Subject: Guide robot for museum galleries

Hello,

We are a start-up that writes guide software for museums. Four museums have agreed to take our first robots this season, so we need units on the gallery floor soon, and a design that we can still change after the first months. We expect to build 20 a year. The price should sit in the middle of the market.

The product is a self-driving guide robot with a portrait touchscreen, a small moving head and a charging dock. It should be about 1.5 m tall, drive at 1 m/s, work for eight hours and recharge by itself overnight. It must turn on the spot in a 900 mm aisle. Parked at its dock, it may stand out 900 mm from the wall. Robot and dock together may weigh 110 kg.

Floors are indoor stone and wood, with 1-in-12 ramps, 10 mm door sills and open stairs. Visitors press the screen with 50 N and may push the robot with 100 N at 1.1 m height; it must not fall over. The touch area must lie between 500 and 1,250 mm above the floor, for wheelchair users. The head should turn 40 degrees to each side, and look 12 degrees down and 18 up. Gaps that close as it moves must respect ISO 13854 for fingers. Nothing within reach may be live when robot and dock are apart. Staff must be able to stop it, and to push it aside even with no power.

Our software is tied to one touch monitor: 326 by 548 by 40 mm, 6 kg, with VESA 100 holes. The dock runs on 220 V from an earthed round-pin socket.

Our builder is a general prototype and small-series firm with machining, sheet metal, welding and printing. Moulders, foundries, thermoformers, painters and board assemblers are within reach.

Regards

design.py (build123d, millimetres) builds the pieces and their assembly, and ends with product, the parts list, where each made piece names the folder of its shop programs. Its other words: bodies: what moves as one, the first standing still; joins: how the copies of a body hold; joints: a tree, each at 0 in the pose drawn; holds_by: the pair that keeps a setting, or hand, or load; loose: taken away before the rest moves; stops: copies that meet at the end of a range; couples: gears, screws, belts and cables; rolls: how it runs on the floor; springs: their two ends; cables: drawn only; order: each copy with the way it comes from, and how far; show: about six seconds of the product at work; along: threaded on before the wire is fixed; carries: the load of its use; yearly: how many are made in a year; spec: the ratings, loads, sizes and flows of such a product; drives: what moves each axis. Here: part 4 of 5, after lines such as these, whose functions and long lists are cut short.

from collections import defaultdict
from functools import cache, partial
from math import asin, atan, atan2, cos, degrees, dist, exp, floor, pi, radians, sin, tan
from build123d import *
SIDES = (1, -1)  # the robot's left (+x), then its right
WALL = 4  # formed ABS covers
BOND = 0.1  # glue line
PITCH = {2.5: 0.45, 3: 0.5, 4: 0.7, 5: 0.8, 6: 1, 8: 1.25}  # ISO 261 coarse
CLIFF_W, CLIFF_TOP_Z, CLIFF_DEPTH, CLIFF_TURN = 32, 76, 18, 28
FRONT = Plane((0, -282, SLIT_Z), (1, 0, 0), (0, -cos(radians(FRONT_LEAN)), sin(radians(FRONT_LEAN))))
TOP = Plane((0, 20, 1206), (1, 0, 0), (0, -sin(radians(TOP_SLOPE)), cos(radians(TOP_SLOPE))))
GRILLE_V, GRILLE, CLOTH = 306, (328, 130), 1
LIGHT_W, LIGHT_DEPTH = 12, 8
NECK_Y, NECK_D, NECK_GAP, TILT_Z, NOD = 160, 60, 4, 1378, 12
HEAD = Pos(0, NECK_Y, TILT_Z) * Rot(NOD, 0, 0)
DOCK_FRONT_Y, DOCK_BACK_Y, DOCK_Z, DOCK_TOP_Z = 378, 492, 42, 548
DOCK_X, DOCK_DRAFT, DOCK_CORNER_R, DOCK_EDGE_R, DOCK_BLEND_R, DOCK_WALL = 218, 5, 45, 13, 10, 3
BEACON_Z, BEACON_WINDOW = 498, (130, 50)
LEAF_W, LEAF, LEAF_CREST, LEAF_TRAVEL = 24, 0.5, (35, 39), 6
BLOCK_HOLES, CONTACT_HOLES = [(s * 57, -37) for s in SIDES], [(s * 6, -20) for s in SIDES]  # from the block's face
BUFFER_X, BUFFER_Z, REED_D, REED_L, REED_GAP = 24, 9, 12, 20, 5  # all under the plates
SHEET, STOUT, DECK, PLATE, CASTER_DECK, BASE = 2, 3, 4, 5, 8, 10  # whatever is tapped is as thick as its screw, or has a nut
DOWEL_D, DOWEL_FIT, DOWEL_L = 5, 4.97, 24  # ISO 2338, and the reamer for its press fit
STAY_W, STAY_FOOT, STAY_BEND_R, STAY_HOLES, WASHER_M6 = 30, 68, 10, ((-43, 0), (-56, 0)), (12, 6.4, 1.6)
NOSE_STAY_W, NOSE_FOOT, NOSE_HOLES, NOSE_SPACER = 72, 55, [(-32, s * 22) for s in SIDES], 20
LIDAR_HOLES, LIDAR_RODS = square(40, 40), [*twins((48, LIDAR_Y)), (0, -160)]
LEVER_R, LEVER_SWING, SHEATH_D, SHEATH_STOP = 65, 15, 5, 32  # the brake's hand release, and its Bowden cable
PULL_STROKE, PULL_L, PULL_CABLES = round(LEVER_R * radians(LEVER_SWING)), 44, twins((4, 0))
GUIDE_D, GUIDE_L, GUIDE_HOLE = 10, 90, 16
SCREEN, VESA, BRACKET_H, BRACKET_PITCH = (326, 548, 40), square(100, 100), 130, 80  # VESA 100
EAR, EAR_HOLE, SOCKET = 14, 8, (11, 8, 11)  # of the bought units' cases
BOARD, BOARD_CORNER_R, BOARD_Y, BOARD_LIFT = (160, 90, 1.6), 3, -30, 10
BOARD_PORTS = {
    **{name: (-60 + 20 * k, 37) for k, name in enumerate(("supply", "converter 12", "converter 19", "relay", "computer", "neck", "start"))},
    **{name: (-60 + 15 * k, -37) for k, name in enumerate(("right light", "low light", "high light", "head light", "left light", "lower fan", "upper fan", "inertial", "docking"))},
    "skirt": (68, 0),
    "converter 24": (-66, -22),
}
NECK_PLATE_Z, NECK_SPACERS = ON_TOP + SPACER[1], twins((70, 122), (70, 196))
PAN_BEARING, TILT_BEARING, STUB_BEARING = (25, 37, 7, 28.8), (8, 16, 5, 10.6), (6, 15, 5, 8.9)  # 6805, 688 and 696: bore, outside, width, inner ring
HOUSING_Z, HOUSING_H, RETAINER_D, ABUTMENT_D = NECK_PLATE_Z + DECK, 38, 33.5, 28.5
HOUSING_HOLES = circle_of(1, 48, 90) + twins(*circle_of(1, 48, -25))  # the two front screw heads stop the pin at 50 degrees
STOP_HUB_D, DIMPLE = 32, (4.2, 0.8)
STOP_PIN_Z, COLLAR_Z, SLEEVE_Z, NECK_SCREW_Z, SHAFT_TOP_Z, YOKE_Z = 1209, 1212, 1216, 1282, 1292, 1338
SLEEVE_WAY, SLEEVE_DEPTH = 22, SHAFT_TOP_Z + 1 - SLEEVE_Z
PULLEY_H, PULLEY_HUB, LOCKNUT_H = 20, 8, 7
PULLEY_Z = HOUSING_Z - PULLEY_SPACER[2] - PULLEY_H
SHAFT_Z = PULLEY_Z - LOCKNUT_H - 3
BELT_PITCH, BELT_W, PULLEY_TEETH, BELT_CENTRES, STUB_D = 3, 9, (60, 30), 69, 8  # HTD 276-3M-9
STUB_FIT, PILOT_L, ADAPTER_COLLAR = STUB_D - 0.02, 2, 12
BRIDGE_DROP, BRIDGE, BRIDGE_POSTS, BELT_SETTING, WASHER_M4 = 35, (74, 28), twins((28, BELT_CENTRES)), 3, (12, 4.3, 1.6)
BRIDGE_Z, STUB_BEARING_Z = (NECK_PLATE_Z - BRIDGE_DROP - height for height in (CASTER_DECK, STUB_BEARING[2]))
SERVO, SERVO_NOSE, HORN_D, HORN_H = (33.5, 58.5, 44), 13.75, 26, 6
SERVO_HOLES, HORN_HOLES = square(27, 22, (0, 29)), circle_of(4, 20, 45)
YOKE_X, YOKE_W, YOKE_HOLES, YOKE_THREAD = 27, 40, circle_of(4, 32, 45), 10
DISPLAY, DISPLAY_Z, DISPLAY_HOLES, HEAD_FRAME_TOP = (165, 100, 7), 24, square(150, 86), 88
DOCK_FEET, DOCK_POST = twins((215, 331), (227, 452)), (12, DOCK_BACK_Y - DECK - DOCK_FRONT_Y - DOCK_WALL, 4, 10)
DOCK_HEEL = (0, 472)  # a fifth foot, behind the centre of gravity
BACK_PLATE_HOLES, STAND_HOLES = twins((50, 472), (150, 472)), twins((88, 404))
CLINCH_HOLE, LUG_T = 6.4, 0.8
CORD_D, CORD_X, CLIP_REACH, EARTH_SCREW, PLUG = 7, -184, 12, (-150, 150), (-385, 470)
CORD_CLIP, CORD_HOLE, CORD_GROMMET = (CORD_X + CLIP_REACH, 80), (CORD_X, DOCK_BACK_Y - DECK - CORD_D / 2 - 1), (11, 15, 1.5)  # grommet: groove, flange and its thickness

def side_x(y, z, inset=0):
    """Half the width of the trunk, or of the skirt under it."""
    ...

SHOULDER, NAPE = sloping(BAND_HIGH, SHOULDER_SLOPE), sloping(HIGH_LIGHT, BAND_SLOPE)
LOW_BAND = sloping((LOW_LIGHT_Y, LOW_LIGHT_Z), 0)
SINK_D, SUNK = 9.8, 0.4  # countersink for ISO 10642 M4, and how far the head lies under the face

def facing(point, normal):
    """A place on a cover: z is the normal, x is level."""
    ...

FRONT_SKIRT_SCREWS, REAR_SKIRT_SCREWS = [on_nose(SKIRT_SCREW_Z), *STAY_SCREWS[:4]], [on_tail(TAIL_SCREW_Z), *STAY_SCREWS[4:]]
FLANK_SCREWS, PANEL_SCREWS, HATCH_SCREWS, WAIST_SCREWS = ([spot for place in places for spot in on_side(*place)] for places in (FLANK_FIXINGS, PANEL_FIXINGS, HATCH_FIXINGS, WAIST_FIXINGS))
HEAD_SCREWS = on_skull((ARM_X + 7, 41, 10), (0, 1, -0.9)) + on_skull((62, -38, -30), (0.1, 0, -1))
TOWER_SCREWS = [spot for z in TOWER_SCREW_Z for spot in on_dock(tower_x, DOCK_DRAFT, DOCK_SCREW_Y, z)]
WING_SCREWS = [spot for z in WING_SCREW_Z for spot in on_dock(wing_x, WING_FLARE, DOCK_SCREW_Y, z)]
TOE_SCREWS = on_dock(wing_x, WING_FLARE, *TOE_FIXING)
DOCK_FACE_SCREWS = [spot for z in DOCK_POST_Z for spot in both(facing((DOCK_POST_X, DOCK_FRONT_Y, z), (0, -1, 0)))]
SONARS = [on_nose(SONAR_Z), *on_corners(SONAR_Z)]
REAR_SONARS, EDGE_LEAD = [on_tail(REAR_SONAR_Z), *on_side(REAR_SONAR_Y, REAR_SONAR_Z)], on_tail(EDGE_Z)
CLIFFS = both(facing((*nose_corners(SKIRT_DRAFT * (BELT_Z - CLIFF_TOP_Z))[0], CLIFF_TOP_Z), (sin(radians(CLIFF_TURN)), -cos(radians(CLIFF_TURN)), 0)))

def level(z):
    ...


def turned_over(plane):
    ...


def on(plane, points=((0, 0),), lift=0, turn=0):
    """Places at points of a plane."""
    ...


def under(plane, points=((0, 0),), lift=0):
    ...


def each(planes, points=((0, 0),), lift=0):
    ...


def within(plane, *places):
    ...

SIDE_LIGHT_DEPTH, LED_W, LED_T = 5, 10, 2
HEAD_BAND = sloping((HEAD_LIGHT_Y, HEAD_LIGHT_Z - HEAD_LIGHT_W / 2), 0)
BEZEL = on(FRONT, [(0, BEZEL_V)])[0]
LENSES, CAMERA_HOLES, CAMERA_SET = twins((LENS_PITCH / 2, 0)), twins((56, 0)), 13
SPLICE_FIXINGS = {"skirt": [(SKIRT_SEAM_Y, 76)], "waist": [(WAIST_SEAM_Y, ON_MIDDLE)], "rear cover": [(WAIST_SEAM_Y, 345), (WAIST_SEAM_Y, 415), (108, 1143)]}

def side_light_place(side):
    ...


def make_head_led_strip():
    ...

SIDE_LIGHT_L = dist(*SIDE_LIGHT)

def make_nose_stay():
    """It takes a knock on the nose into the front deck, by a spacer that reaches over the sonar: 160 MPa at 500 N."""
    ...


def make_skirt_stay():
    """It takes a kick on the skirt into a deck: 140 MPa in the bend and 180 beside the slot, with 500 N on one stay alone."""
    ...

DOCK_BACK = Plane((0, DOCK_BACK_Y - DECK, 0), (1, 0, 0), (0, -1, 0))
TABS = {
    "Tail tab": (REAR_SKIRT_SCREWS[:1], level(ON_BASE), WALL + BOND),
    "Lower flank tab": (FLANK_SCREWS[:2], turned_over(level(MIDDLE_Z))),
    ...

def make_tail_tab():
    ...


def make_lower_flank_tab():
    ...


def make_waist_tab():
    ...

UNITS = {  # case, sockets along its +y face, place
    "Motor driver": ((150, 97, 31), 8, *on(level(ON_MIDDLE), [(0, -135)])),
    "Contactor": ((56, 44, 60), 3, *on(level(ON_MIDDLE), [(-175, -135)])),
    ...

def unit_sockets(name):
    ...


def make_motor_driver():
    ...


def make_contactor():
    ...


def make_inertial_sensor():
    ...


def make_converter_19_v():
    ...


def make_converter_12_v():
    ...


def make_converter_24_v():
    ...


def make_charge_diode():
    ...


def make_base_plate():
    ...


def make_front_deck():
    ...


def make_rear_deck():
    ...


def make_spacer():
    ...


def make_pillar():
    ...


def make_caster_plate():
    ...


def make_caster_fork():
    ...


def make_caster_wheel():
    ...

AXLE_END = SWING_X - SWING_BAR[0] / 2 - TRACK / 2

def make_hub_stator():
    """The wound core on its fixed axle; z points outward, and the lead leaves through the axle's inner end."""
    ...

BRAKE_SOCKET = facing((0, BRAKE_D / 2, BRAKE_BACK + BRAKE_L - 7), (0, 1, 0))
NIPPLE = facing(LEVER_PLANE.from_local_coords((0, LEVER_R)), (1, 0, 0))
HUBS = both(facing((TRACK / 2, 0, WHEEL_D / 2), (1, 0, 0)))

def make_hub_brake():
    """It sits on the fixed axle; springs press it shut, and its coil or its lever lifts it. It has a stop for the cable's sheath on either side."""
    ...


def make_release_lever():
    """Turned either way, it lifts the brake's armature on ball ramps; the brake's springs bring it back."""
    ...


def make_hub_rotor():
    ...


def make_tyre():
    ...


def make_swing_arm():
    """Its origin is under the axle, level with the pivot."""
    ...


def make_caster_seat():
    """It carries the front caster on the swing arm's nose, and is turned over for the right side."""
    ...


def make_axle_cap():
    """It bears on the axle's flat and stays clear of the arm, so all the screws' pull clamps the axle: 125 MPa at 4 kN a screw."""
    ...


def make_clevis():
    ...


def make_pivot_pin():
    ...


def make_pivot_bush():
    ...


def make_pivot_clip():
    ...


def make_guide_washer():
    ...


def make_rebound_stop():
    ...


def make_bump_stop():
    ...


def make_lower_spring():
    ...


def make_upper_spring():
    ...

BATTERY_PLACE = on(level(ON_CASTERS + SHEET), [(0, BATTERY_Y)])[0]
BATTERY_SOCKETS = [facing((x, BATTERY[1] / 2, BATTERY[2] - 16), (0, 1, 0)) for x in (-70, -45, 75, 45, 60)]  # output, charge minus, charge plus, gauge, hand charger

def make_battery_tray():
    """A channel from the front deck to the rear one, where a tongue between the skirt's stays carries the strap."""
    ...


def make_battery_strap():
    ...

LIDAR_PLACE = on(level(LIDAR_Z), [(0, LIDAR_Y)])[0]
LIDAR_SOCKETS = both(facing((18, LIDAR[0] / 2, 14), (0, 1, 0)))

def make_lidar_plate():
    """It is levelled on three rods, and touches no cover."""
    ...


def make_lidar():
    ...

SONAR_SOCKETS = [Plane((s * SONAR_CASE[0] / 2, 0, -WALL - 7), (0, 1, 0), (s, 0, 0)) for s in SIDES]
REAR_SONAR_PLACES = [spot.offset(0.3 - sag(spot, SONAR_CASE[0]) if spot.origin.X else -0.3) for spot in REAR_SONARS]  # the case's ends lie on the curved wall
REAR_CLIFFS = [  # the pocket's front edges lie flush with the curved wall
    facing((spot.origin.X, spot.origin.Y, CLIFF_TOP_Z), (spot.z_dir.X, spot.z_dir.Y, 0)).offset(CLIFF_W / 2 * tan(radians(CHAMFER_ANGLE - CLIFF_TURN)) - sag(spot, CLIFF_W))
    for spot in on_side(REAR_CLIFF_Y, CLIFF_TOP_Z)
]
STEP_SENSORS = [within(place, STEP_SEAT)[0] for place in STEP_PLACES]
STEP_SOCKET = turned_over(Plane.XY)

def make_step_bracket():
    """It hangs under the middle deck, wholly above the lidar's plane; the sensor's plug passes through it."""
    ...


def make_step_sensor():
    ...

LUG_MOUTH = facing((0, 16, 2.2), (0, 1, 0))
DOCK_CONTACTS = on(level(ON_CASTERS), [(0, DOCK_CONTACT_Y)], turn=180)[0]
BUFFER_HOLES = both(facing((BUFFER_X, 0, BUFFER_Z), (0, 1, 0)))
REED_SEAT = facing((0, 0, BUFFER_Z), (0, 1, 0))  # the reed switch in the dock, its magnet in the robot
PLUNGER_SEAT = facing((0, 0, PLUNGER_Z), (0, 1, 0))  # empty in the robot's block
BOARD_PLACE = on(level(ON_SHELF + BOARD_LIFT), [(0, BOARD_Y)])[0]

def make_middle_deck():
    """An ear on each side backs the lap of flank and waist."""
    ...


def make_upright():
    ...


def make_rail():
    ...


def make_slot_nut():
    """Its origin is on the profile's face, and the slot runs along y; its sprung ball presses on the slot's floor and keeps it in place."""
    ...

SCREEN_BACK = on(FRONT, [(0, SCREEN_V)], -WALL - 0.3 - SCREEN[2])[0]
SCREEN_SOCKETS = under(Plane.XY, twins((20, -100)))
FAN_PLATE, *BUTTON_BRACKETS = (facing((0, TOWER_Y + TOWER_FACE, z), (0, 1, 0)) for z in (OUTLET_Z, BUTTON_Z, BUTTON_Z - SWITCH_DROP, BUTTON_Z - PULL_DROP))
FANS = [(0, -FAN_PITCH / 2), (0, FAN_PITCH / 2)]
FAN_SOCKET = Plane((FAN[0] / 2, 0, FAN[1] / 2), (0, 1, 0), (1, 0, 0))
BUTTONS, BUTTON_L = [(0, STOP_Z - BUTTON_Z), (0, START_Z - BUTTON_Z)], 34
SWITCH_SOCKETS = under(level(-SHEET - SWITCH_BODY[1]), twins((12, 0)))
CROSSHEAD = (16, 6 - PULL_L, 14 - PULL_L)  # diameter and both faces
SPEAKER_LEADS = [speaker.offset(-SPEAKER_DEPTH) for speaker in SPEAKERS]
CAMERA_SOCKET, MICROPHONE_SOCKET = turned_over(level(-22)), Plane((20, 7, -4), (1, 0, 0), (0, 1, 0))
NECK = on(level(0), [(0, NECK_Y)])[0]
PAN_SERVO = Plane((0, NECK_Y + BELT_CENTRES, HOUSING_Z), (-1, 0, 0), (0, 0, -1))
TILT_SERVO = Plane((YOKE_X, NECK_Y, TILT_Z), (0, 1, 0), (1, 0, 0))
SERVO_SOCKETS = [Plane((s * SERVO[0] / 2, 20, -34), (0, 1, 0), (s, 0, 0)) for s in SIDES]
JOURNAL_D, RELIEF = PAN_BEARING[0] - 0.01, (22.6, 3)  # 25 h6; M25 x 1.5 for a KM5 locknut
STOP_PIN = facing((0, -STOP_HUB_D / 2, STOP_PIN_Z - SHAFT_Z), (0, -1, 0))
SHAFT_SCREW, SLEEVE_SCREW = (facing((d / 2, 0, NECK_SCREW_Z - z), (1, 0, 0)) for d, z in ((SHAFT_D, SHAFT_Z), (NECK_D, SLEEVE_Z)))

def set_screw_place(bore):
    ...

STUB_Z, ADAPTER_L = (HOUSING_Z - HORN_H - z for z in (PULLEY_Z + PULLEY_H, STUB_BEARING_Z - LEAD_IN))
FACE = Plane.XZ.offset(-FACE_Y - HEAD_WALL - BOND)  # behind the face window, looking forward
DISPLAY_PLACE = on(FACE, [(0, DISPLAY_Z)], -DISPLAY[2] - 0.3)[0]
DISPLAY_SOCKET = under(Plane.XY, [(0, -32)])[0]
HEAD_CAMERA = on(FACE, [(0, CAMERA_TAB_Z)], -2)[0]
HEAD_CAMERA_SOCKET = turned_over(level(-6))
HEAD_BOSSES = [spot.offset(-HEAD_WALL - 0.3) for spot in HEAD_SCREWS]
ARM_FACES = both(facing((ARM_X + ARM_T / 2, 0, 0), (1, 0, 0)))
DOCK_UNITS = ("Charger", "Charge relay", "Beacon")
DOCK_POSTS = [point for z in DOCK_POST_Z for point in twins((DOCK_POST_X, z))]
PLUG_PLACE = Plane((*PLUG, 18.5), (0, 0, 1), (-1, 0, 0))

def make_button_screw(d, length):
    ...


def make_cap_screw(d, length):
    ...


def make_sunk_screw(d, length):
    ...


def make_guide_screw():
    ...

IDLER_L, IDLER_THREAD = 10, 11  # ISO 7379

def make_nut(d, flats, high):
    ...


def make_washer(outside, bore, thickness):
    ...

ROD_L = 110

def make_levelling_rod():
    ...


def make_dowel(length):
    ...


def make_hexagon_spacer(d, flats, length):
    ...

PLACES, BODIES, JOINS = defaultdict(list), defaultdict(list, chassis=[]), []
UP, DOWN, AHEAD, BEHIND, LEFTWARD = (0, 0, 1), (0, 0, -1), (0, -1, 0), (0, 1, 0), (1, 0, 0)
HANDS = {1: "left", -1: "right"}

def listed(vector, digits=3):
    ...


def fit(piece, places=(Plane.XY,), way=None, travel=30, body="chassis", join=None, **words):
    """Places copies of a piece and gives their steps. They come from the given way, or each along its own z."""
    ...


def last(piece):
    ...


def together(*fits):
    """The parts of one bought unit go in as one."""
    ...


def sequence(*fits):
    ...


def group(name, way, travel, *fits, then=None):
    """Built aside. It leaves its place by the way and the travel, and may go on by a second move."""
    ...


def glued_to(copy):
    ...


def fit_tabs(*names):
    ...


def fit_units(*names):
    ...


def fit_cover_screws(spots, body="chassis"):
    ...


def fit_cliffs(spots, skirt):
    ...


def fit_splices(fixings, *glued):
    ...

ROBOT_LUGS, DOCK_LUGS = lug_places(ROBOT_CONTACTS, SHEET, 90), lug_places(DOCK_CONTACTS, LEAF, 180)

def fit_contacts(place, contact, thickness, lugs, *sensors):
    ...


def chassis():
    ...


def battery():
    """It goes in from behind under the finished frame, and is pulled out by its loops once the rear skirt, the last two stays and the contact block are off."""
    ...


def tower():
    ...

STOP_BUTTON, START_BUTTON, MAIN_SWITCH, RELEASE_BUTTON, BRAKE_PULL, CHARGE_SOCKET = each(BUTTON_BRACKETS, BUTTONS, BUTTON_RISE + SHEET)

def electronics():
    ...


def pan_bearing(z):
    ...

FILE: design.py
def neck():
    shaft, adapter = NECK.offset(SHAFT_Z), PAN_SERVO.offset(HORN_H)
    large, small = NECK.offset(PULLEY_Z), turned_over(adapter.offset(STUB_Z + PULLEY_H))
    stub_bearing, bridge_screws = on(NECK, [(0, BELT_CENTRES)], STUB_BEARING_Z), under(NECK, BRIDGE_POSTS, BRIDGE_Z)
    steps = group(
        "neck", UP, 60,
        fit("Neck plate", on(NECK, lift=NECK_PLATE_Z)),
        fit("Neck housing", on(NECK, lift=HOUSING_Z)),
        pan_bearing(HOUSING_Z),
        fit("Outer spacer", on(NECK, lift=HOUSING_Z + PAN_BEARING[2]), travel=HOUSING_H),
        fit("Inner spacer", on(NECK, lift=HOUSING_Z + PAN_BEARING[2]), travel=HOUSING_H, body="neck"),
        pan_bearing(HOUSING_Z + HOUSING_H - PAN_BEARING[2]),
        fit("Bearing cap", on(NECK, lift=HOUSING_Z + HOUSING_H)),
        fit("Cap screw M4x45", on(NECK, HOUSING_HOLES, HOUSING_Z + HOUSING_H + STOUT), travel=55),
        fit("Neck shaft", [shaft], travel=90, body="neck"),
        fit("Stop pin", within(shaft, STOP_PIN.offset(-6.5)), body="neck", join=("Neck shaft-1", "press")),
        together(fit("Servo case", [PAN_SERVO], UP), fit("Servo horn", [PAN_SERVO], body="pan drive")),
        fit("Cap screw M2.5x8", on(PAN_SERVO, SERVO_HOLES, DECK)),
        fit("Horn adapter", [adapter], body="pan drive"),
        fit("Cap screw M2.5x6", on(adapter, HORN_HOLES, STOUT), body="pan drive"),
        fit("Pulley spacer", on(large, lift=PULLEY_H), DOWN, 45, body="neck"),
        fit("Neck pulley", [large], DOWN, 45, body="neck"),
        fit("Locknut", under(large), body="neck"),
        fit("Set screw", within(large, set_screw_place(JOURNAL_D)), body="neck"),
        fit("Servo pulley", [small], DOWN, body="pan drive"),
        fit("Set screw", within(small, set_screw_place(STUB_FIT).offset(-DIMPLE[1] - 0.33)), body="pan drive"),
        fit("Belt", on(large, lift=1.5), in_place="wound"),  # it is looped over both pulleys as the small one slides on
        together(fit("Stub inner ring", stub_bearing, DOWN, body="pan drive", join=("Horn adapter-1", "press")), fit("Stub outer ring", stub_bearing)),
        fit("Bridge spacer", under(NECK, BRIDGE_POSTS, NECK_PLATE_Z)),
        fit("Bearing bridge", on(NECK, lift=BRIDGE_Z), DOWN),
        fit("Washer M4", bridge_screws),
        fit("Screw M4x16", each(bridge_screws, lift=WASHER_M4[2])),
    )
    return steps + fit("Screw M8x20", on(level(HOUSING_Z), NECK_SPACERS))


DEPTH_CAMERA, MICROPHONE = BEZEL.offset(-CAMERA_SET), TOP.offset(-WALL)


def covers():
    side_lights = [(side_light_place(side), HANDS[side].title() + " panel-1") for side in SIDES]
    return sequence(
        group(
            "front skirt", DOWN, 220,  # on the floor its ends are sprung apart and it goes on from the front
            fit("Front skirt"),
            fit_splices(SPLICE_FIXINGS["skirt"], "Front skirt-1"),
            *[fit("Sonar", [spot], -spot.z_dir, join=glued_to("Front skirt-1")) for spot in SONARS],
            fit_cliffs(CLIFFS, "Front skirt-1"),
        ),
        fit_cover_screws(FRONT_SKIRT_SCREWS),
        group(
            "rear skirt", BEHIND, 150,
            fit("Rear skirt"),
            *[fit("Sonar", [place], -place.z_dir, join=glued_to("Rear skirt-1")) for place in REAR_SONAR_PLACES],
            fit_cliffs(REAR_CLIFFS, "Rear skirt-1"),
            fit("Safety edge", way=BEHIND, join=glued_to("Rear skirt-1")),
        ),
        fit_cover_screws(REAR_SKIRT_SCREWS),
        group("waist", BEHIND, 360, fit("Waist"), fit_splices(SPLICE_FIXINGS["waist"], "Waist-1"), fit("Groove seal", way=AHEAD, travel=90, join=glued_to("Waist-1"))),
        fit_cover_screws(WAIST_SCREWS),
        group(
            "hood", UP, 100,  # with head and rear cover off, it lifts over the neck shaft and leaves to the front
            fit("Fascia"),
            *[fit(HANDS[side].title() + " flank", way=(side, 0, 0), join=glued_to("Fascia-1")) for side in SIDES],
            fit("Shoulder", way=SHOULDER.y_dir - SHOULDER.z_dir, travel=80, join=glued_to("Fascia-1")),
            fit("Shoulder liner", way=-NAPE.z_dir - NAPE.y_dir, travel=90, join=glued_to("Shoulder-1")),
            *[fit(hand.title() + " groove seal", way=(-side, 0, 0), join=glued_to(hand.title() + " flank-1")) for side, hand in HANDS.items()],
            fit("Grille cloth", on(FRONT, [(0, GRILLE_V)], -CLOTH), join=glued_to("Fascia-1")),
            fit("Camera bezel", way=-FRONT.z_dir, join=glued_to("Fascia-1")),
            fit("Insert M3", under(DEPTH_CAMERA, CAMERA_HOLES), join=("Camera bezel-1", "press")),  # knurled and melted in
            fit("Depth camera", [DEPTH_CAMERA], -FRONT.z_dir),
            fit("Screw M3x6", under(DEPTH_CAMERA, CAMERA_HOLES, -SHEET)),
            fit("Microphone", [MICROPHONE], -TOP.z_dir, 15, join=glued_to("Fascia-1")),
            then=(0, -600, 0),
        ),
        fit_cover_screws(FLANK_SCREWS),
        group(
            "rear cover", BEHIND, 520,
            fit("Apron"),
            *[fit(HANDS[side].title() + " panel", way=(side, 0, 0)) for side in SIDES],
            fit_splices(SPLICE_FIXINGS["rear cover"][:2], "{} panel-1", "Apron-1"),
            fit("Nape", way=NAPE.y_dir),
            fit_splices(SPLICE_FIXINGS["rear cover"][2:], "{} panel-1", "Nape-1"),
            fit("Low light", [LOW_BAND], BEHIND, 170, join=glued_to("Apron-1")),
            fit("Low LED strip", [LOW_BAND], join=glued_to("Low light-1")),
            fit("High light", [NAPE], NAPE.y_dir, 200, join=glued_to("Nape-1")),
            fit("High LED strip", [NAPE], -NAPE.z_dir, join=glued_to("High light-1")),
            *[fit("Side light", [place], join=glued_to(panel)) + fit("Side LED strip", [place], -place.z_dir, join=glued_to(last("Side light"))) for place, panel in side_lights],
        ),
        fit_cover_screws(PANEL_SCREWS),
        fit("Hatch", way=BEHIND, travel=320),
        fit_cover_screws(HATCH_SCREWS),
    )


def in_head(*places):
    return within(Plane(HEAD), *places)


def head():
    frame, back = in_head(Plane.XY), -in_head(FACE)[0].z_dir
    idler = in_head(ARM_FACES[1].offset(-TILT_BEARING[2]))
    return group(
        "head", UP, SLEEVE_DEPTH + 10,
        fit("Neck sleeve", on(NECK, lift=SLEEVE_Z), body="neck"),
        fit("Yoke", on(NECK, lift=YOKE_Z), body="neck"),
        fit("Screw M4x10", on(NECK, YOKE_HOLES, YOKE_Z + STOUT), body="neck"),
        together(fit("Servo case", [TILT_SERVO], body="neck", path=[[-HORN_H - 1, 0, 0], [0, 0, 70]]), fit("Servo horn", on(TILT_SERVO, turn=NOD), body="head")),
        fit("Cap screw M2.5x6", on(TILT_SERVO, SERVO_HOLES, STOUT), body="neck"),
        group(
            "face", -back, 130,
            fit("Head front", frame, body="head"),
            fit("Camera tab", frame, back, body="head", join=glued_to("Head front-1")),
            fit("Head camera", in_head(HEAD_CAMERA), back, body="head", join=glued_to("Camera tab-1")),
            fit("Head frame", frame, back, body="head", join=glued_to("Head front-1")),
            fit("Insert M4", in_head(*HEAD_BOSSES), body="head", join=("Head frame-1", "press")),  # knurled and melted in
            together(fit("Tilt outer ring", idler, body="head", join=glued_to("Head frame-1")), fit("Tilt inner ring", idler, body="neck")),
            fit("Face display", in_head(DISPLAY_PLACE), body="head"),
            fit("Screw M3x6", in_head(*under(DISPLAY_PLACE, DISPLAY_HOLES, -SHEET)), body="head"),
            fit("Face window", in_head(FACE.offset(BOND)), body="head", join=glued_to("Head frame-1")),
        ),
        fit("Cap screw M2.5x10", in_head(*on(ARM_FACES[0], HORN_HOLES)), body="head"),
        fit("Nut M6", on(TILT_SERVO, lift=-2 * YOKE_X), BEHIND, 120, body="neck"),
        fit("Idler screw", under(TILT_SERVO, lift=-2 * YOKE_X - STOUT - IDLER_L), body="neck"),
        group(
            "back of the head", back, 170,
            fit("Head back", frame, body="head"),
            fit("Head light", in_head(HEAD_BAND), back, 130, body="head", join=glued_to("Head back-1")),
            fit("Head LED strip", in_head(HEAD_BAND), -back, 160, body="head", join=glued_to("Head light-1")),
        ),
        fit_cover_screws(in_head(*HEAD_SCREWS), "head"),
    ) + fit("Sunk screw M5x16", within(NECK.offset(SLEEVE_Z), SLEEVE_SCREW.offset(-SUNK)), body="neck")


def dock():
    return group(
        "dock", BEHIND, 120,
        fit("Dock floor", [level(DOCK_Z - PLATE)]),
        fit("Dock foot", on(Plane.XY, [*DOCK_FEET, DOCK_HEEL]), DOWN),
        fit("Nut M8", on(level(DOCK_Z), DOCK_FEET)),
        fit("Dock back", way=UP),
        fit("Screw M4x8", on(level(DOCK_Z + DECK), BACK_PLATE_HOLES)),
        fit("Nut M8", on(level(DOCK_Z + DECK), [DOCK_HEEL])),
        fit_tabs("Tower tab", "Wing tab", "Toe tab"),
        group("stand", UP, 30, fit("Contact stand", [level(DOCK_Z)]), fit("Clinch nut", under(DOCK_CONTACTS, BLOCK_HOLES, -SHEET), travel=10, join=("Contact stand-1", "press"))),
        fit("Cord grommet", on(level(DOCK_Z - PLATE), [CORD_HOLE]), in_place="wound"),
        fit("Cord clip", on(DOCK_BACK, [CORD_CLIP], turn=90)),
        fit("Screw M4x6", on(level(DOCK_Z + SHEET), STAND_HOLES) + on(DOCK_BACK, [CORD_CLIP], SHEET)),
        fit_contacts(DOCK_CONTACTS, "Contact leaf", LEAF, DOCK_LUGS, "Reed switch", "Plunger switch"),
        fit("Dock buffer", within(DOCK_CONTACTS, *BUFFER_HOLES)),
        fit_units(*DOCK_UNITS),
        *[fit(piece, on(DOCK_BACK, [EARTH_SCREW], k * LUG_T)) for k, piece in enumerate(("Lock washer", "Earth lug", "Earth screw"))],
        fit("Dock post", on(DOCK_BACK, DOCK_POSTS)),
        fit("Screw M4x10", under(DOCK_BACK, DOCK_POSTS, -DECK)),
        fit("Dock housing", way=AHEAD, travel=200),
        fit_cover_screws(TOWER_SCREWS + WING_SCREWS + TOE_SCREWS + DOCK_FACE_SCREWS),
        fit("Beacon window", [facing((0, DOCK_FRONT_Y + DOCK_WALL, BEACON_Z), AHEAD)], join=glued_to("Dock housing-1")),
    ) + fit("Mains plug", [PLUG_PLACE], UP)


# Every thread in the chassis, frame and neck, the locknut and the set screws too, is set with medium thread locker.
ORDER = sequence(chassis(), tower(), electronics(), neck(), battery(), covers(), head())
ROBOT_COPIES = len(BODIES["chassis"])
ORDER += dock()
BODIES["chassis"], BODIES["dock"] = BODIES["chassis"][:ROBOT_COPIES], BODIES["chassis"][ROBOT_COPIES:]


# ---------------------------------------------------------------- harness

BEND = 3.5  # radius, in diameters
PLUG_RUN = 38  # under the navigation computer, a USB or RJ45 plug has 32 before its lead bends


def port(unit, index=0):
    return plug(UNITS[unit][2], unit_sockets(unit)[index])


def plug(plane, socket, length=SOCKET[1]):
    return within(plane, socket.offset(length))[0]


def header(name):
    return on(BOARD_PLACE, [BOARD_PORTS[name]], BOARD[2])[0]

def cable(d, start, *way, out=0, into=0, body="chassis", finish="black rubber", bend=BEND, pulls=()):
    """A lead from plug to plug, straight for `out` and `into` at its ends.

    On the way, (x, y, z) is a corner, (x, y) a riser, and a name the body that the lead passes on to.
    A Bowden cable `pulls` between the two bodies that hold its very ends.
    """
    *way, end = way
    first, final = (tuple(plane.offset(length or bend * d + 2).origin) for plane, length in ((start, out), (end, into)))
    way, corners = [first, *way, final], [(body, start.origin)]
    for k, item in enumerate(way):
        if isinstance(item, str):
            body = item
        elif len(item) == 2:
            to_z = next(later[2] for later in way[k + 1 :] if not isinstance(later, str))
            corners += [(body, Vector(*item, z)) for z in (corners[-1][1].Z, to_z)]
        else:
            corners.append((body, Vector(item)))
    corners.append((body, end.origin))
    through = [(corners[0][0], start.origin, start.z_dir)]
    for (_, before), (owner, corner), (_, after) in zip(corners, corners[1:], corners[2:]):
        coming, going = (corner - before).normalized(), (after - corner).normalized()
        reach = max(bend * d * tan(radians(coming.get_angle(going)) / 2), 1)
        through += [(owner, corner - coming * reach, coming), (owner, corner + going * reach, going)]
    through.append((body, end.origin, -end.z_dir))
    for k, owner in zip((0, -1), pulls):
        through[k] = (owner, *through[k][1:])
    return {"d": d, "finish": finish, "through": [[owner, listed(point, 2), listed(heading)] for owner, point, heading in through]}


def band_plug(plane, side):
    """Inside a band of LEDs, near its end."""
    half_width = side_x(plane.origin.Y + 10, plane.origin.Z, LIGHT_DEPTH + LED_T)
    return plug(plane, facing((side * half_width, 10, LED_W / 2), (-side, 0, 0)), 0)


def terminal(lug):
    return plug(lug, LUG_MOUTH, 0)


def wheel_leads(side, motor, brake):
    """Both come down through the middle deck; the motor's turns under the battery tray into the axle."""
    hub, arm = HUBS[side < 0], HANDS[side] + " arm"
    return [
        cable(7, port("Motor driver", motor), (side * 110, -6, 294), (side * 110, -6, 240), (side * 110, 64, 170), arm, (side * 110, 64, 85), turned_over(hub.offset(AXLE_END)), out=48, into=37),
        cable(4, port("Motor driver", brake), (side * 112, 8, 304), (side * 112, 8, 252), (side * 161, 8, 190), arm, plug(hub, BRAKE_SOCKET), out=76),
    ]


def release_cables():
    """From the brake pull down the chimney, over the battery and forward to each brake's lever."""
    ends = [plug(hub, nipple, SHEATH_D) for hub, nipple in zip(HUBS, (NIPPLE, turned_over(NIPPLE)))]
    starts = under(BRAKE_PULL, PULL_CABLES[::-1], CROSSHEAD[1])
    return [
        cable(SHEATH_D, start, (x, 142), (side * 150, 160, 228), hand + " arm", end, out=48, into=80, bend=9, pulls=("pull knob", hand + " lever"))
        for (side, hand), x, start, end in zip(HANDS.items(), (7, 0), starts, ends)
    ]


def power_leads():
    battery = [plug(BATTERY_PLACE, socket) for socket in BATTERY_SOCKETS]
    switch = [plug(MAIN_SWITCH, socket) for socket in SWITCH_SOCKETS]
    return [
        cable(8, battery[0], (-70, 283, 252), (-35, 178, 246), (-35, 178, 600), (-12, 178, 650), (-12, 178, 702), switch[0], into=20),
        cable(8, switch[1], (12, 174, 702), (12, 174, 510), (-30, 132, 486), port("Breaker", 0), out=20),
        cable(8, port("Breaker", 1), (-42, 112), (-42, 10, 360), (-156, -40, 330), port("Contactor", 2)),
        cable(8, port("Contactor", 1), port("Motor driver", 0), out=57),
        *wheel_leads(1, 7, 6),
        *wheel_leads(-1, 1, 2),
        cable(3.5, battery[1], (-45, 280, 222), (-3, 299, 222), terminal(ROBOT_LUGS[1])),
        cable(3.5, battery[2], port("Charge diode", 0), out=48, into=16, finish="red rubber"),
        cable(3.5, port("Charge diode", 1), (3, 299, 235), terminal(ROBOT_LUGS[0]), finish="red rubber"),
        cable(6, battery[4], (60, 276, 249), (-6, 190, 249), (-6, 190, 520), turned_over(CHARGE_SOCKET.offset(-BUTTON_L))),
        cable(4, header("converter 24"), (172, -52, 500), (172, -71, 470), port("Converter 24 V"), out=31),
        cable(5, header("supply"), (-52, 92, 490), port("Breaker", 2), out=40),
        cable(5, header("converter 12"), (-28, 104), port("Converter 12 V", 4), out=40),
        cable(5, header("converter 19"), (28, 104), port("Converter 19 V", 0), out=40),
        cable(4, port("Converter 19 V", 1), (44, 178), port("Navigation computer", 0), into=PLUG_RUN),
        cable(4, port("Converter 19 V", 2), (-16, 188), port("Interface computer", 0), into=22),
        cable(4, port("Converter 12 V", 0), (-46, 96), port("Amplifier", 0)),
        cable(4, port("Converter 12 V", 1), (44, 114), port("Router", 0)),
        cable(5, port("Converter 12 V", 2), (-14, 112), (-20, 20, 740), plug(SCREEN_BACK, SCREEN_SOCKETS[1])),
        cable(3, port("Converter 12 V", 3), (-55, 85, 320), (-55, 20, 320), (-125, -20), (-125, -110, 198), (-18, -150, 198), plug(LIDAR_PLACE, LIDAR_SOCKETS[1])),
    ]


def stop_leads():
    stop, start, release = (turned_over(button.offset(-BUTTON_L)) for button in (STOP_BUTTON, START_BUTTON, RELEASE_BUTTON))
    return [
        cable(5, header("relay"), (2, 112), port("Safety relay", 2), out=32),
        cable(3.5, port("Safety relay", 4), (-120, 14, 400), (-194, -45, 345), port("Contactor", 0)),
        cable(3.5, port("Safety relay", 3), (9, -20, 350), port("Motor driver", 4), out=20, into=40),
        cable(4, port("Safety relay", 1), (38, 110, 433), (28, 186), stop, into=50, finish="yellow rubber"),
        cable(3.5, header("start"), (14, 186), start, out=60, into=50),
        cable(3, port("Motor driver", 3), (-9, 0, 335), (-24, 188), release, out=40),
        cable(3, port("Safety relay", 0), (47, 60, 400), (20, 166, 330), (20, 166, 240), (14, 300, 215), turned_over(EDGE_LEAD), into=40, finish="yellow rubber"),
        cable(3, port("Safety relay", 5), (-47, 60, 425), (-24, 168, 433), (-24, 168, 580), (-34, 230, 602), plug(BRAKE_PULL, facing((11, 0, -32), LEFTWARD), 0), finish="yellow rubber"),
    ]


def data_leads():
    return [
        cable(4, port("Navigation computer", 1), (28, 162), (36, 60, 330), (28, -20, 330), port("Motor driver", 5), out=PLUG_RUN),
        cable(4, port("Navigation computer", 2), (44, 146), port("Router", 2), out=PLUG_RUN),
        cable(4, port("Navigation computer", 3), (36, 132), (45, 275, 240), plug(BATTERY_PLACE, BATTERY_SOCKETS[3]), out=PLUG_RUN, into=22),
        cable(4, port("Navigation computer", 4), (44, 106, 473), (0, 98, 540), (0, 98, 1140), (0, 60, 1140), plug(DEPTH_CAMERA, CAMERA_SOCKET), out=PLUG_RUN),
        cable(4, header("computer"), (40, 80, 496), (70, 93, 473), port("Navigation computer", 5), out=34, into=PLUG_RUN),
        cable(4, port("Router", 3), (0, 176, 760), port("Interface computer", 1), into=22),
        cable(4, port("Router", 1), (14, 98), (14, 20, 350), (125, -20), (125, -110, 198), (18, -150, 198), plug(LIDAR_PLACE, LIDAR_SOCKETS[0])),
        cable(6, port("Interface computer", 6), (-60, 84, 750), (20, 20, 740), plug(SCREEN_BACK, SCREEN_SOCKETS[0])),
        cable(3, port("Interface computer", 5), (20, 90), (20, 68, 1210), plug(MICROPHONE, MICROPHONE_SOCKET), out=20),
        cable(3, port("Interface computer", 4), (-44, 128), port("Amplifier", 1), out=20),
        *[
            cable(3, port("Amplifier", 2 + k), (-36, 150 - 8 * k, 500), (-30 - 8 * k, 20, 545), turned_over(lead), into=80)
            for k, lead in enumerate(SPEAKER_LEADS)
        ],
    ]


def sensor_and_light_leads():
    nose, left, right = ([plug(spot, socket, 3) for socket in SONAR_SOCKETS] for spot in SONARS)
    tail, rear_left, rear_right = ([plug(place, socket, 3) for socket in SONAR_SOCKETS] for place in REAR_SONAR_PLACES)
    backs, rear_backs = ([turned_over(spot.offset(-WALL - 14)) for spot in spots[1:]] for spots in (SONARS, REAR_SONAR_PLACES))
    branches = [on(back, [(side * 14, 0)])[0] for side, back in zip(SIDES, backs)]
    cliffs, rear_cliffs = ([plug(spot, facing((0, 0, -CLIFF_DEPTH + 5.2), BEHIND)) for spot in spots] for spots in (CLIFFS, REAR_CLIFFS))
    fans = [plug(fan, FAN_SOCKET) for fan in on(FAN_PLATE, FANS, DECK)]
    strips = [under(side_light_place(side), [(70 - SIDE_LIGHT_L / 2, 0)], -LED_T)[0] for side in SIDES]
    return [
        cable(3, header("inertial"), (0, 130), port("Inertial sensor"), out=66),
        cable(3, header("docking"), (20, 120, 520), (0, 200, 483), port("Docking sensor"), out=60),
        cable(3, header("lower fan"), (-52, 160), (-62, 254, 790), fans[0], out=72, into=14),
        cable(3, header("upper fan"), (-52, 168), (-68, 254, 770), fans[1], out=78, into=20),
        *[cable(3, header(f"{hand} light"), strip, out=85) for hand, strip in zip(HANDS.values(), strips)],
        cable(3, header("low light"), (-14, 146), (-120, 148, 405), band_plug(LOW_BAND, -1), out=60),
        cable(3, header("high light"), (-28, 155), (-130, 155, 1126), band_plug(NAPE, -1), out=66),
        cable(3, header("skirt"), (125, 0), (230, -170, 168), left[0], out=35, into=8),
        cable(3, left[1], (150, -258, 168), nose[0], out=5),
        cable(3, nose[1], (-150, -258, 168), right[0], into=5),
        *[cable(2.5, back, (side * 200, -248, 125), cliff, out=14, into=12) for side, back, cliff in zip(SIDES, backs, cliffs)],
        *[cable(2.5, back, cliff, out=14, into=30) for back, cliff in zip(rear_backs, rear_cliffs)],  # down between deck and skirt
        *[cable(2.5, branch, (side * 160, -170, 190), (side * 128, -128, 200), (side * 128, -128, 250), plug(sensor, STEP_SOCKET)) for side, branch, sensor in zip(SIDES, branches, STEP_SENSORS)],
        cable(3, right[1], (-225, -170, 196), (-190, 120, 205), (-152, 230, 205), rear_right[0], out=8, into=8),
        cable(3, rear_right[1], (-80, 312, 206), tail[0], out=8),
        cable(3, tail[1], (80, 312, 206), rear_left[0], into=8),
    ]


def head_leads():
    """Four lie side by side in the hollow shaft, and twist over its length."""
    pan, tilt = ([plug(servo, socket) for socket in SERVO_SOCKETS] for servo in (PAN_SERVO, TILT_SERVO))
    light = facing((0, make_head_led_strip().faces().sort_by(Axis.Z)[0].intersect(Axis.Y).vertices().sort_by(Axis.Y)[0].Y, LED_W / 2), AHEAD)
    display, camera, light = in_head(plug(DISPLAY_PLACE, DISPLAY_SOCKET), plug(HEAD_CAMERA, HEAD_CAMERA_SOCKET), plug(HEAD_BAND, light, 0))
    mouth = YOKE_Z + 17

    def up_the_neck(x, y, start, toward):
        return (x, NECK_Y + y, start), (x, NECK_Y + y, SHAFT_Z - 30), "neck", (x, NECK_Y + y, SLEEVE_Z), (x, NECK_Y + y, mouth), (x, NECK_Y + toward, mouth)

    def on_head(*point):
        return tuple((HEAD * Pos(point)).position)

    return [
        cable(3.5, header("neck"), (44, 188), (44, 249, 1130), pan[1], out=54, into=19),
        cable(3.5, pan[0], (-44, 249, 1130), (-44, 170, 1130), (-44, 170, 1060), *up_the_neck(0, 5, 1060, 40), tilt[0], out=19),
        cable(5, port("Interface computer", 3), *up_the_neck(0, -4.5, 755, -26), "head", display, out=30, into=10),
        cable(3.5, port("Interface computer", 2), *up_the_neck(-5, 1, 765, -38), "head", on_head(-18, -36, 20), on_head(-10, -42, 70), camera, out=40),
        cable(3, header("head light"), *up_the_neck(5, 1, 640, 46), "head", on_head(14, 48, 10), light, out=90),
    ]


def dock_leads():
    lead = partial(cable, body="dock")
    return [
        lead(CORD_D, port("Charger", 2), (*CORD_HOLE, 190), (*CORD_HOLE, 8), turned_over(PLUG_PLACE.offset(-30))),
        lead(3, port("Charger", 1), terminal(*on(DOCK_BACK, [EARTH_SCREW], LUG_T)), finish="green rubber"),
        lead(6, port("Charger", 0), port("Charge relay", 4), into=44),
        lead(3, port("Charge relay", 5), (80, 425, 215), (40, 425, 400), port("Beacon")),
        lead(3.5, port("Charge relay", 3), (56, 462, 166), terminal(DOCK_LUGS[1]), into=18, finish="red rubber"),
        lead(3.5, port("Charge relay", 2), (0, 468, 150), terminal(DOCK_LUGS[0]), into=18),
        lead(3, port("Charge relay", 1), turned_over(plug(DOCK_CONTACTS, PLUNGER_SEAT, -REED_L)), into=50),
        lead(3, port("Charge relay", 0), turned_over(plug(DOCK_CONTACTS, REED_SEAT, -REED_L)), into=55),
    ]


# ---------------------------------------------------------------- parts list

WHITE, BLACK, OPAL = "#f2f1ec paint", "black plastic", "#bfe0ff plastic"
STEEL, STEEL_SHEET, ALUMINIUM, ALUMINIUM_SHEET = "mild steel S235", "steel DC01", "aluminium 6061-T6", "aluminium 5052-H32"


def made(material, finish, *names, **words):
    return {name: {"folder": name.lower().replace(" ", "_"), "material": material, "finish": finish, **words} for name in names}


def bought(what, finish, material, grams, **words):
    return {"bought": what, "finish": finish, "material": material, "grams": grams, **words}


def threads(d, start, end, points=((0, 0),), male=False, pitch=None):
    return [{"male": male, "d": d, "pitch": pitch or PITCH[d], "from": listed((x, y, start)), "to": listed((x, y, end))} for x, y in points]


HUB_MOTOR = "brushless hub motor 24 V 200 W with 170 mm tyre, Hall sensors, 1024-line encoder and spring-applied brake 8 N m 12 W with hand release"
BUS_SERVO = "geared bus servo 24 V, 250:1, 2 N m at 20 rpm, with current limit and 12-bit absolute encoder, RS-485"
PULL = "key-locking pull control 22 mm, stroke 17, with two Bowden cables 5 mm and two NC contacts 24 V"
CASTER = "swivel caster 65 mm with top plate"
GROOVE_TRIM = "EPDM T-section trim, stem 8 x 3 on a self-adhesive flange 22 x 1.5"
LED_STRIP = "addressable RGB LED strip 24 V 10 W/m, self-adhesive"

PIECES = {
    **made("ABS", WHITE, "Fascia", "Left flank", "Right flank", "Shoulder", "Waist", "Apron", "Nape", "Left panel", "Right panel", "Hatch"),
    **made("ABS", WHITE, "Front skirt", "Rear skirt", "Head front", "Head back"),
    **made("ABS V0", WHITE, "Dock housing"),
    **made("ABS", BLACK, "Shoulder liner", "Splice"),
    **made("PA12", WHITE, "Camera bezel", "Cliff pocket"),
    **made("PA12", "black paint", "Camera tab"),
    **made("PA12", BLACK, "Head frame", "Speaker box"),
    **made("acrylic", OPAL, "Side light", "Low light", "High light", "Head light"),
    **made("acrylic", "#07080a plastic", "Face window", "Beacon window"),
    **made("fabric", "#9d9a96 fabric", "Grille cloth"),
    **made("acetal (POM)", BLACK, "Contact block"),
    **made(ALUMINIUM, "black paint", "Neck sleeve"),
    **made(STEEL, "black paint", "Base plate", "Front deck", "Rear deck", "Caster seat", "Nose stay", "Skirt stay", "Lidar plate", "Dock floor"),
    **made(STEEL, "zinc steel", *TABS, "Step bracket", "Slot plate", "Neck plate", "Bearing bridge", "Bearing cap", "Yoke"),
    **made(STEEL_SHEET, "black paint", "Battery tray", "Battery strap"),
    **made(ALUMINIUM_SHEET, WHITE, "Dock back"),
    **made(STEEL_SHEET, "zinc steel", "Screen bracket", "Button bracket", "Contact stand"),
    **made(ALUMINIUM_SHEET, "aluminium", "Middle deck", "Shelf", "Top plate", "Tray", "Fan plate"),
    **made("aluminium 6063-T6", "aluminium", "Upright", "Rail"),
    **made(ALUMINIUM, "aluminium", "Spacer", "Pillar", "Dock post", "Swing arm", "Axle cap", "Clevis"),
    **made(ALUMINIUM, "aluminium", "Neck housing", "Neck shaft", "Outer spacer", "Inner spacer", "Pulley spacer", "Horn adapter"),
    **made("stainless steel 303", "stainless steel", "Pivot pin"),
    **made("spring steel", "blackened steel", "Lower spring", "Upper spring"),
    **made("copper", "nickel", "Contact plate"),
    **made("phosphor bronze", "nickel", "Contact leaf", flexible=True),
    **made("FR4", "green plastic", "Control board"),
    "Hub stator": bought(HUB_MOTOR, "steel", "steel", 2000),
    "Hub brake": bought(HUB_MOTOR, "zinc steel", "steel", 450),
    "Release lever": bought(HUB_MOTOR, "zinc steel", "steel", 35),
    "Hub rotor": bought(HUB_MOTOR, "black paint", "aluminium", 1500),
    "Tyre": bought(HUB_MOTOR, "black rubber", "rubber", 400),
    "Caster plate": bought(CASTER, "zinc steel", "steel", 120),
    "Caster fork": bought(CASTER, "zinc steel", "steel", 110),
    "Caster wheel": bought(CASTER, "dark grey plastic", "polyurethane", 100),
    "Servo case": bought(BUS_SERVO, BLACK, "aluminium", 150, threads=threads(2.5, 0, -5, SERVO_HOLES)),
    "Servo horn": bought(BUS_SERVO, "aluminium", "aluminium", 15, threads=threads(2.5, HORN_H, 0.5, HORN_HOLES)),
    "Neck pulley": bought("timing pulley HTD 3M, 60 teeth, bore 25", "aluminium", "aluminium", 75, threads=[{"male": False, "d": 4, "pitch": 0.7, "from": [18.5, 0, 16], "to": [12.5, 0, 16]}]),
    "Servo pulley": bought("timing pulley HTD 3M, 30 teeth, bore 8", "aluminium", "aluminium", 24, threads=[{"male": False, "d": 4, "pitch": 0.7, "from": [10, 0, 16], "to": [4, 0, 16]}]),
    "Belt": bought("timing belt HTD 276-3M-9", "black rubber", "rubber", 6),
    "Battery": bought("LiFePO4 battery pack 25.6 V 40 Ah with protection board, thermistor, 40 A fuse, second charge port fused at 15 A, charge gauge on CAN and pull loops", "black paint", "steel", 11000),
    "Motor driver": bought("two-channel brushless motor driver 24 V, 15 A rated and 30 A peak a channel, CAN, with quick-stop input, two brake outputs and brake release input", "black paint", "aluminium", 450),
    "Contactor": bought("DC contactor 80 A with 24 V coil", BLACK, "PA6", 320),
    "Inertial sensor": bought("six-axis inertial sensor module 5 V", "red paint", "aluminium", 25),
    "Converter 19 V": bought("DC converter 24 V to 19 V 8 A", "aluminium", "aluminium", 260),
    "Converter 12 V": bought("DC converter 24 V to 12 V 8 A", "aluminium", "aluminium", 260),
    "Converter 24 V": bought("buck-boost DC converter 18-36 V to 24 V 3 A", "aluminium", "aluminium", 260),
    "Charge diode": bought("ideal diode module 40 V 20 A with 15 A fuse", BLACK, "aluminium", 40),
    "Safety relay": bought("two-channel safety relay 24 V with an 8k2 safety-edge input, monitored reset, and instant and delayed contacts 6 A", "yellow plastic", "PA6", 240),
    "Main switch": bought("two-pole battery isolator switch 48 V 63 A with key, 22 mm", "red plastic", "PA6", 110, threads=threads(22, 11, -SHEET, male=True, pitch=1)),
    "Breaker": bought("block of two circuit breakers, 40 A and 10 A, 48 V DC", BLACK, "PA6", 130),
    "Docking sensor": bought("infrared docking receiver 5 V", BLACK, "ABS", 45),
    "Navigation computer": bought("mini computer 19 V 28 W with CAN", "dark grey paint", "aluminium", 750),
    "Interface computer": bought("mini computer 19 V 15 W with two HDMI outputs", "dark grey paint", "aluminium", 560),
    "Router": bought("Wi-Fi and 4G router with Ethernet switch 12 V 5 W", "blue paint", "aluminium", 160),
    "Amplifier": bought("stereo audio amplifier 12 V 2 x 10 W", "black paint", "aluminium", 170),
    "Touchscreen": bought("23.6 inch open-frame touch monitor 12 V 25 W", "#56608f plastic", "steel", 6000, threads=threads(4, 0, 10, VESA)),
    "Face display": bought("7 inch HDMI display 5 V 3 W", BLACK, "glass", 220, threads=threads(3, 0, 5, DISPLAY_HOLES)),
    "Depth camera": bought("stereo depth camera, USB 5 V 2 W", BLACK, "aluminium", 90),
    "Head camera": bought("colour and depth camera module, USB 5 V 2 W", BLACK, "ABS", 18),
    "Microphone": bought("microphone module, USB 5 V", BLACK, "ABS", 12),
    "Lidar": bought("planar lidar 270 degrees 12 V 4 W, Ethernet", BLACK, "PC", 190, threads=threads(3, 0, 6, LIDAR_HOLES)),
    "Sonar": bought("ultrasonic range sensor 5 V with two transducers, serial bus", BLACK, "ABS", 20),
    "Cliff sensor": bought("infrared floor sensor 5 V, serial bus", BLACK, "ABS", 5),
    "Step sensor": bought("time-of-flight range sensor 5 V 0.6 W, 2 degree beam, 250 Hz, serial bus", BLACK, "ABS", 8),
    "Safety edge": bought("self-adhesive safety edge 15 x 10, 290 long, 24 V with 8k2 end resistor, 4 mm overtravel", "black rubber", "rubber EPDM", 35),
    "Speaker": bought("loudspeaker 3 inch 8 ohm 10 W", "black paint", "steel", 300),
    "Fan": bought("fan 80 x 25, 24 V 2 W", BLACK, "PBT", 85),
    "Fan guard": bought("stamped finger guard for 80 mm fan", "nickel", "steel", 20),
    "Stop button": bought("latching emergency stop switch 22 mm, two NC contacts 24 V 3 A", "red plastic", "PA6", 60, threads=threads(22, 0, -16, male=True, pitch=1)),
    **{
        name: bought("push button switch 22 mm, two NO contacts 24 V 3 A", "stainless steel", "stainless steel", 35, threads=threads(22, 0, -16, male=True, pitch=1))
        for name in ("Start button", "Release button")
    },
    "Pull barrel": bought(PULL, "nickel", "brass", 110, threads=threads(22, 0, -16, male=True, pitch=1)),
    "Pull knob": bought(PULL, "yellow plastic", "steel", 50),
    "Charge socket": bought("touch-proof charging socket 22 mm, 48 V 16 A, with keyed plug", BLACK, "PA6", 25, threads=threads(22, 0, -16, male=True, pitch=1)),
    "Button nut": bought("panel nut M22x1", "nickel", "brass", 5, threads=threads(22, 0, 3, pitch=1)),
    "Side LED strip": bought(LED_STRIP + ", 540 long", "white plastic", "silicone", 14),
    "Low LED strip": bought(LED_STRIP + ", 550 long", "white plastic", "silicone", 15),
    "High LED strip": bought(LED_STRIP + ", 590 long", "white plastic", "silicone", 16),
    "Head LED strip": bought(LED_STRIP + ", 360 long", "white plastic", "silicone", 9),
    "Groove seal": bought(GROOVE_TRIM + ", 860 long", "black rubber", "rubber EPDM", 55),
    **{name: bought(GROOVE_TRIM + ", 1050 long", "black rubber", "rubber EPDM", 68) for name in ("Left groove seal", "Right groove seal")},
    "Charger": bought("LiFePO4 charger 220 V to 29.2 V 10 A with mains fuse", "aluminium", "aluminium", 1300),
    "Charge relay": bought("dock controller with charge relay 30 V 20 A, dropping in 10 ms, and two interlock inputs in series", BLACK, "ABS", 140),
    "Reed switch": bought("press-in reed switch 12 mm, 30 V 0.5 A, closing at 20 mm", BLACK, "ABS", 6),
    "Plunger switch": bought("press-in snap-action plunger switch 12 mm, NO, 30 V 0.5 A, 2 mm to close and 5 mm overtravel", BLACK, "PA6", 7),
    "Docking magnet": bought("press-in actuating magnet 12 x 20 in a plastic case", BLACK, "ABS", 9),
    "Beacon": bought("infrared docking beacon 5 V", BLACK, "ABS", 110),
    "Mains plug": bought("earthed mains plug CEE 7/4, 250 V 16 A", BLACK, "PVC", 50),
    "Lock washer": bought("serrated lock washer DIN 6798 A 4.3", "zinc steel", "spring steel", 0.2),
    "Earth lug": bought("ring terminal M4 for 1.5 mm2", "nickel", "copper", 0.8),
    "Contact lug": bought("ring terminal M4 for 2.5 mm2", "nickel", "copper", 0.8),
    "Grommet": bought("grommet strip for 4 mm sheet, 176 long", "black rubber", "rubber EPDM", 4),
    "Edge strip": bought("grommet strip for 4 mm sheet, 420 long", "black rubber", "rubber EPDM", 9),
    "Dock buffer": bought("buffer 14 x 17, 90 Shore A, with steel stud M4 x 10", "black rubber", "polyurethane", 5, threads=threads(4, 0, -10, male=True)),
    "Cord grommet": bought("split grommet for a 7 mm cord, 11 mm hole and 5 mm plate", "black rubber", "rubber EPDM", 1),
    "Cord clip": bought("P-clip cable clamp 6.4 mm", BLACK, "PA6", 1),
    "Dock foot": bought("levelling foot 40 mm with non-slip sole, M8", "steel", "steel", 55, threads=threads(8, 9, DOCK_Z + 10, male=True)),
    "Pivot bush": bought("flanged plain bearing 12 x 14 x 12", "dark grey plastic", "PA6", 1),
    "Rebound stop": bought("rubber tube buffer 20 x 9.7 x 14", "black rubber", "rubber", 4),
    "Bump stop": bought("rubber tube buffer 20 x 9.7 x 22", "black rubber", "rubber", 6),
    "Washer M4": bought("heavy washer DIN 7349 4.3", "zinc steel", "steel", 1.2),
    "Guide washer": bought("large washer ISO 7093 10", "zinc steel", "steel", 12),
    "Guide screw": bought("shoulder screw ISO 7379 10 x 90, M8", "blackened steel", "steel", 70, threads=threads(8, -GUIDE_L, -GUIDE_L - 13, male=True)),
    "Idler screw": bought("shoulder screw ISO 7379 8 x 10, M6", "blackened steel", "steel", 11, threads=threads(6, -IDLER_L, -IDLER_L - IDLER_THREAD, male=True)),
    "Slot nut": bought("sliding nut M6 with spring ball for slot 8", "zinc steel", "steel", 10, threads=threads(6, -0.6, -7.6)),
    "Locknut": bought("locknut KM5, M25x1.5", "steel", "steel", 30, threads=threads(25, 0, LOCKNUT_H, pitch=1.5)),
    "Board spacer": bought("hexagon spacer M3 x 10, male and female", "brass", "brass", 2, threads=threads(3, 0, -6, male=True) + threads(3, BOARD_LIFT, BOARD_LIFT - 6)),
    "Bridge spacer": bought("hexagon spacer M4 x 35, male and female", "zinc steel", "steel", 14, threads=threads(4, 0, -8, male=True) + threads(4, BRIDGE_DROP, BRIDGE_DROP - 8)),
    "Nose spacer": bought("hexagon spacer M4 x 20, male and female", "zinc steel", "steel", 8, threads=threads(4, 0, -8, male=True) + threads(4, NOSE_SPACER, NOSE_SPACER - 8)),
    **{name: {"bought": "ISO10642 " + name.split()[-1]} for name in PLACES if name.startswith("Sunk screw M")},
    **{name: {"bought": "ISO7380 " + name.split()[-1]} for name in PLACES if name.startswith("Screw M")},
    **{name: {"bought": "ISO4762 " + name.split()[-1]} for name in PLACES if name.startswith("Cap screw M")},
    **{name: {"bought": "BEARING 6805"} for name in ("Pan inner ring", "Pan outer ring")},
    **{name: {"bought": "BEARING 688"} for name in ("Tilt inner ring", "Tilt outer ring")},
    **{name: {"bought": "BEARING 696"} for name in ("Stub inner ring", "Stub outer ring")},
    "Cover screw": {"bought": "ISO10642 M4x10"},
    "Earth screw": {"bought": "ISO7380 M4x8"},
    "Speaker screw": {"bought": "TAPPING 2.9x9.5"},
    "Clinch nut": {"bought": "CLINCH M5"},
    "Set screw": {"bought": "ISO4026 M4x5"},
    "Washer M6": {"bought": "ISO7089 M6"},
    "Nut M4": {"bought": "ISO4032 M4"},
    "Nut M6": {"bought": "ISO4032 M6"},
    "Nut M8": {"bought": "ISO4035 M8"},
    "Levelling rod": {"bought": f"ROD M6x{ROD_L}"},
    "Dowel": {"bought": f"ISO2338 {DOWEL_D}x{DOWEL_L}"},
    "Stop pin": {"bought": "ISO2338 5x16"},
    "Pivot clip": {"bought": "DIN6799 9"},
    "Insert M3": {"bought": "INSERT M3x4"},
    "Insert M4": {"bought": "INSERT M4x6"},
}

if __name__ == "__main__":
    assembly = Compound(
        children=[
            *[place * make_base_plate() for place in PLACES["Base plate"]],  # Base plate
            *[place * make_spacer() for place in PLACES["Spacer"]],  # Spacer
            *[place * make_tail_tab() for place in PLACES["Tail tab"]],  # Tail tab
            *[place * make_clevis() for place in PLACES["Clevis"]],  # Clevis
            *[place * make_dowel(DOWEL_L) for place in PLACES["Dowel"]],  # Dowel
            *[place * make_button_screw(8, 25) for place in PLACES["Screw M8x25"]],  # Screw M8x25
            *[place * make_sunk_screw(8, 25) for place in PLACES["Sunk screw M8x25"]],  # Sunk screw M8x25
            *[place * make_button_screw(8, 20) for place in PLACES["Screw M8x20"]],  # Screw M8x20
            *[place * make_rebound_stop() for place in PLACES["Rebound stop"]],  # Rebound stop
            *[place * make_lower_spring() for place in PLACES["Lower spring"]],  # Lower spring
            *[place * make_swing_arm() for place in PLACES["Swing arm"]],  # Swing arm
            *[place * make_pivot_bush() for place in PLACES["Pivot bush"]],  # Pivot bush
            *[place * make_caster_seat() for place in PLACES["Caster seat"]],  # Caster seat
            *[place * make_hub_stator() for place in PLACES["Hub stator"]],  # Hub stator
            *[place * make_hub_brake() for place in PLACES["Hub brake"]],  # Hub brake
            *[place * make_release_lever() for place in PLACES["Release lever"]],  # Release lever
            *[place * make_hub_rotor() for place in PLACES["Hub rotor"]],  # Hub rotor
            *[place * make_tyre() for place in PLACES["Tyre"]],  # Tyre
            *[place * make_axle_cap() for place in PLACES["Axle cap"]],  # Axle cap
            *[place * make_cap_screw(6, 25) for place in PLACES["Cap screw M6x25"]],  # Cap screw M6x25
            *[place * make_pivot_pin() for place in PLACES["Pivot pin"]],  # Pivot pin
            *[place * make_pivot_clip() for place in PLACES["Pivot clip"]],  # Pivot clip
            *[place * make_upper_spring() for place in PLACES["Upper spring"]],  # Upper spring
            *[place * make_guide_screw() for place in PLACES["Guide screw"]],  # Guide screw
            *[place * make_guide_washer() for place in PLACES["Guide washer"]],  # Guide washer
            *[place * make_bump_stop() for place in PLACES["Bump stop"]],  # Bump stop
            *[place * make_nut(8, 13, 4) for place in PLACES["Nut M8"]],  # Nut M8
            *[place * make_front_deck() for place in PLACES["Front deck"]],  # Front deck
            *[place * make_pillar() for place in PLACES["Pillar"]],  # Pillar
            *[place * make_caster_plate() for place in PLACES["Caster plate"]],  # Caster plate
            *[place * make_caster_fork() for place in PLACES["Caster fork"]],  # Caster fork
            *[place * make_caster_wheel() for place in PLACES["Caster wheel"]],  # Caster wheel
            *[place * make_button_screw(6, 10) for place in PLACES["Screw M6x10"]],  # Screw M6x10
            *[place * make_rear_deck() for place in PLACES["Rear deck"]],  # Rear deck
            *[place * make_skirt_stay() for place in PLACES["Skirt stay"]],  # Skirt stay
            *[place * make_washer(*WASHER_M6) for place in PLACES["Washer M6"]],  # Washer M6
            *[place * make_cap_screw(6, 16) for place in PLACES["Cap screw M6x16"]],  # Cap screw M6x16
            *[place * make_nose_stay() for place in PLACES["Nose stay"]],  # Nose stay
            *[place * make_hexagon_spacer(4, 8, NOSE_SPACER) for place in PLACES["Nose spacer"]],  # Nose spacer
            *[place * make_button_screw(4, 8) for place in PLACES["Screw M4x8"]],  # Screw M4x8
            *[place * make_battery_tray() for place in PLACES["Battery tray"]],  # Battery tray
            *[place * make_battery_strap() for place in PLACES["Battery strap"]],  # Battery strap
            *[place * make_button_screw(5, 10) for place in PLACES["Screw M5x10"]],  # Screw M5x10
            *[place * make_levelling_rod() for place in PLACES["Levelling rod"]],  # Levelling rod
            *[place * make_nut(6, 10, 5.2) for place in PLACES["Nut M6"]],  # Nut M6
            *[place * make_lidar_plate() for place in PLACES["Lidar plate"]],  # Lidar plate
            *[place * make_lidar() for place in PLACES["Lidar"]],  # Lidar
            *[place * make_button_screw(3, 8) for place in PLACES["Screw M3x8"]],  # Screw M3x8
            *[place * make_middle_deck() for place in PLACES["Middle deck"]],  # Middle deck
            *[place * make_upright() for place in PLACES["Upright"]],  # Upright
            *[place * make_lower_flank_tab() for place in PLACES["Lower flank tab"]],  # Lower flank tab
            *[place * make_waist_tab() for place in PLACES["Waist tab"]],  # Waist tab
            *[place * make_charge_diode() for place in PLACES["Charge diode"]],  # Charge diode
            *[place * make_step_bracket() for place in PLACES["Step bracket"]],  # Step bracket
            *[place * make_step_sensor() for place in PLACES["Step sensor"]],  # Step sensor
            *[place * make_button_screw(4, 6) for place in PLACES["Screw M4x6"]],  # Screw M4x6
            *[place * make_motor_driver() for place in PLACES["Motor driver"]],  # Motor driver
            *[place * make_contactor() for place in PLACES["Contactor"]],  # Contactor
            *[place * make_inertial_sensor() for place in PLACES["Inertial sensor"]],  # Inertial sensor

            *[place * make_converter_19_v() for place in PLACES["Converter 19 V"]],  # Converter 19 V
            *[place * make_converter_12_v() for place in PLACES["Converter 12 V"]],  # Converter 12 V
            *[place * make_converter_24_v() for place in PLACES["Converter 24 V"]],  # Converter 24 V
            *[place * make_rail() for place in PLACES["Rail"]],  # Rail
            *[place * make_slot_nut() for place in PLACES["Slot nut"]],  # Slot nut
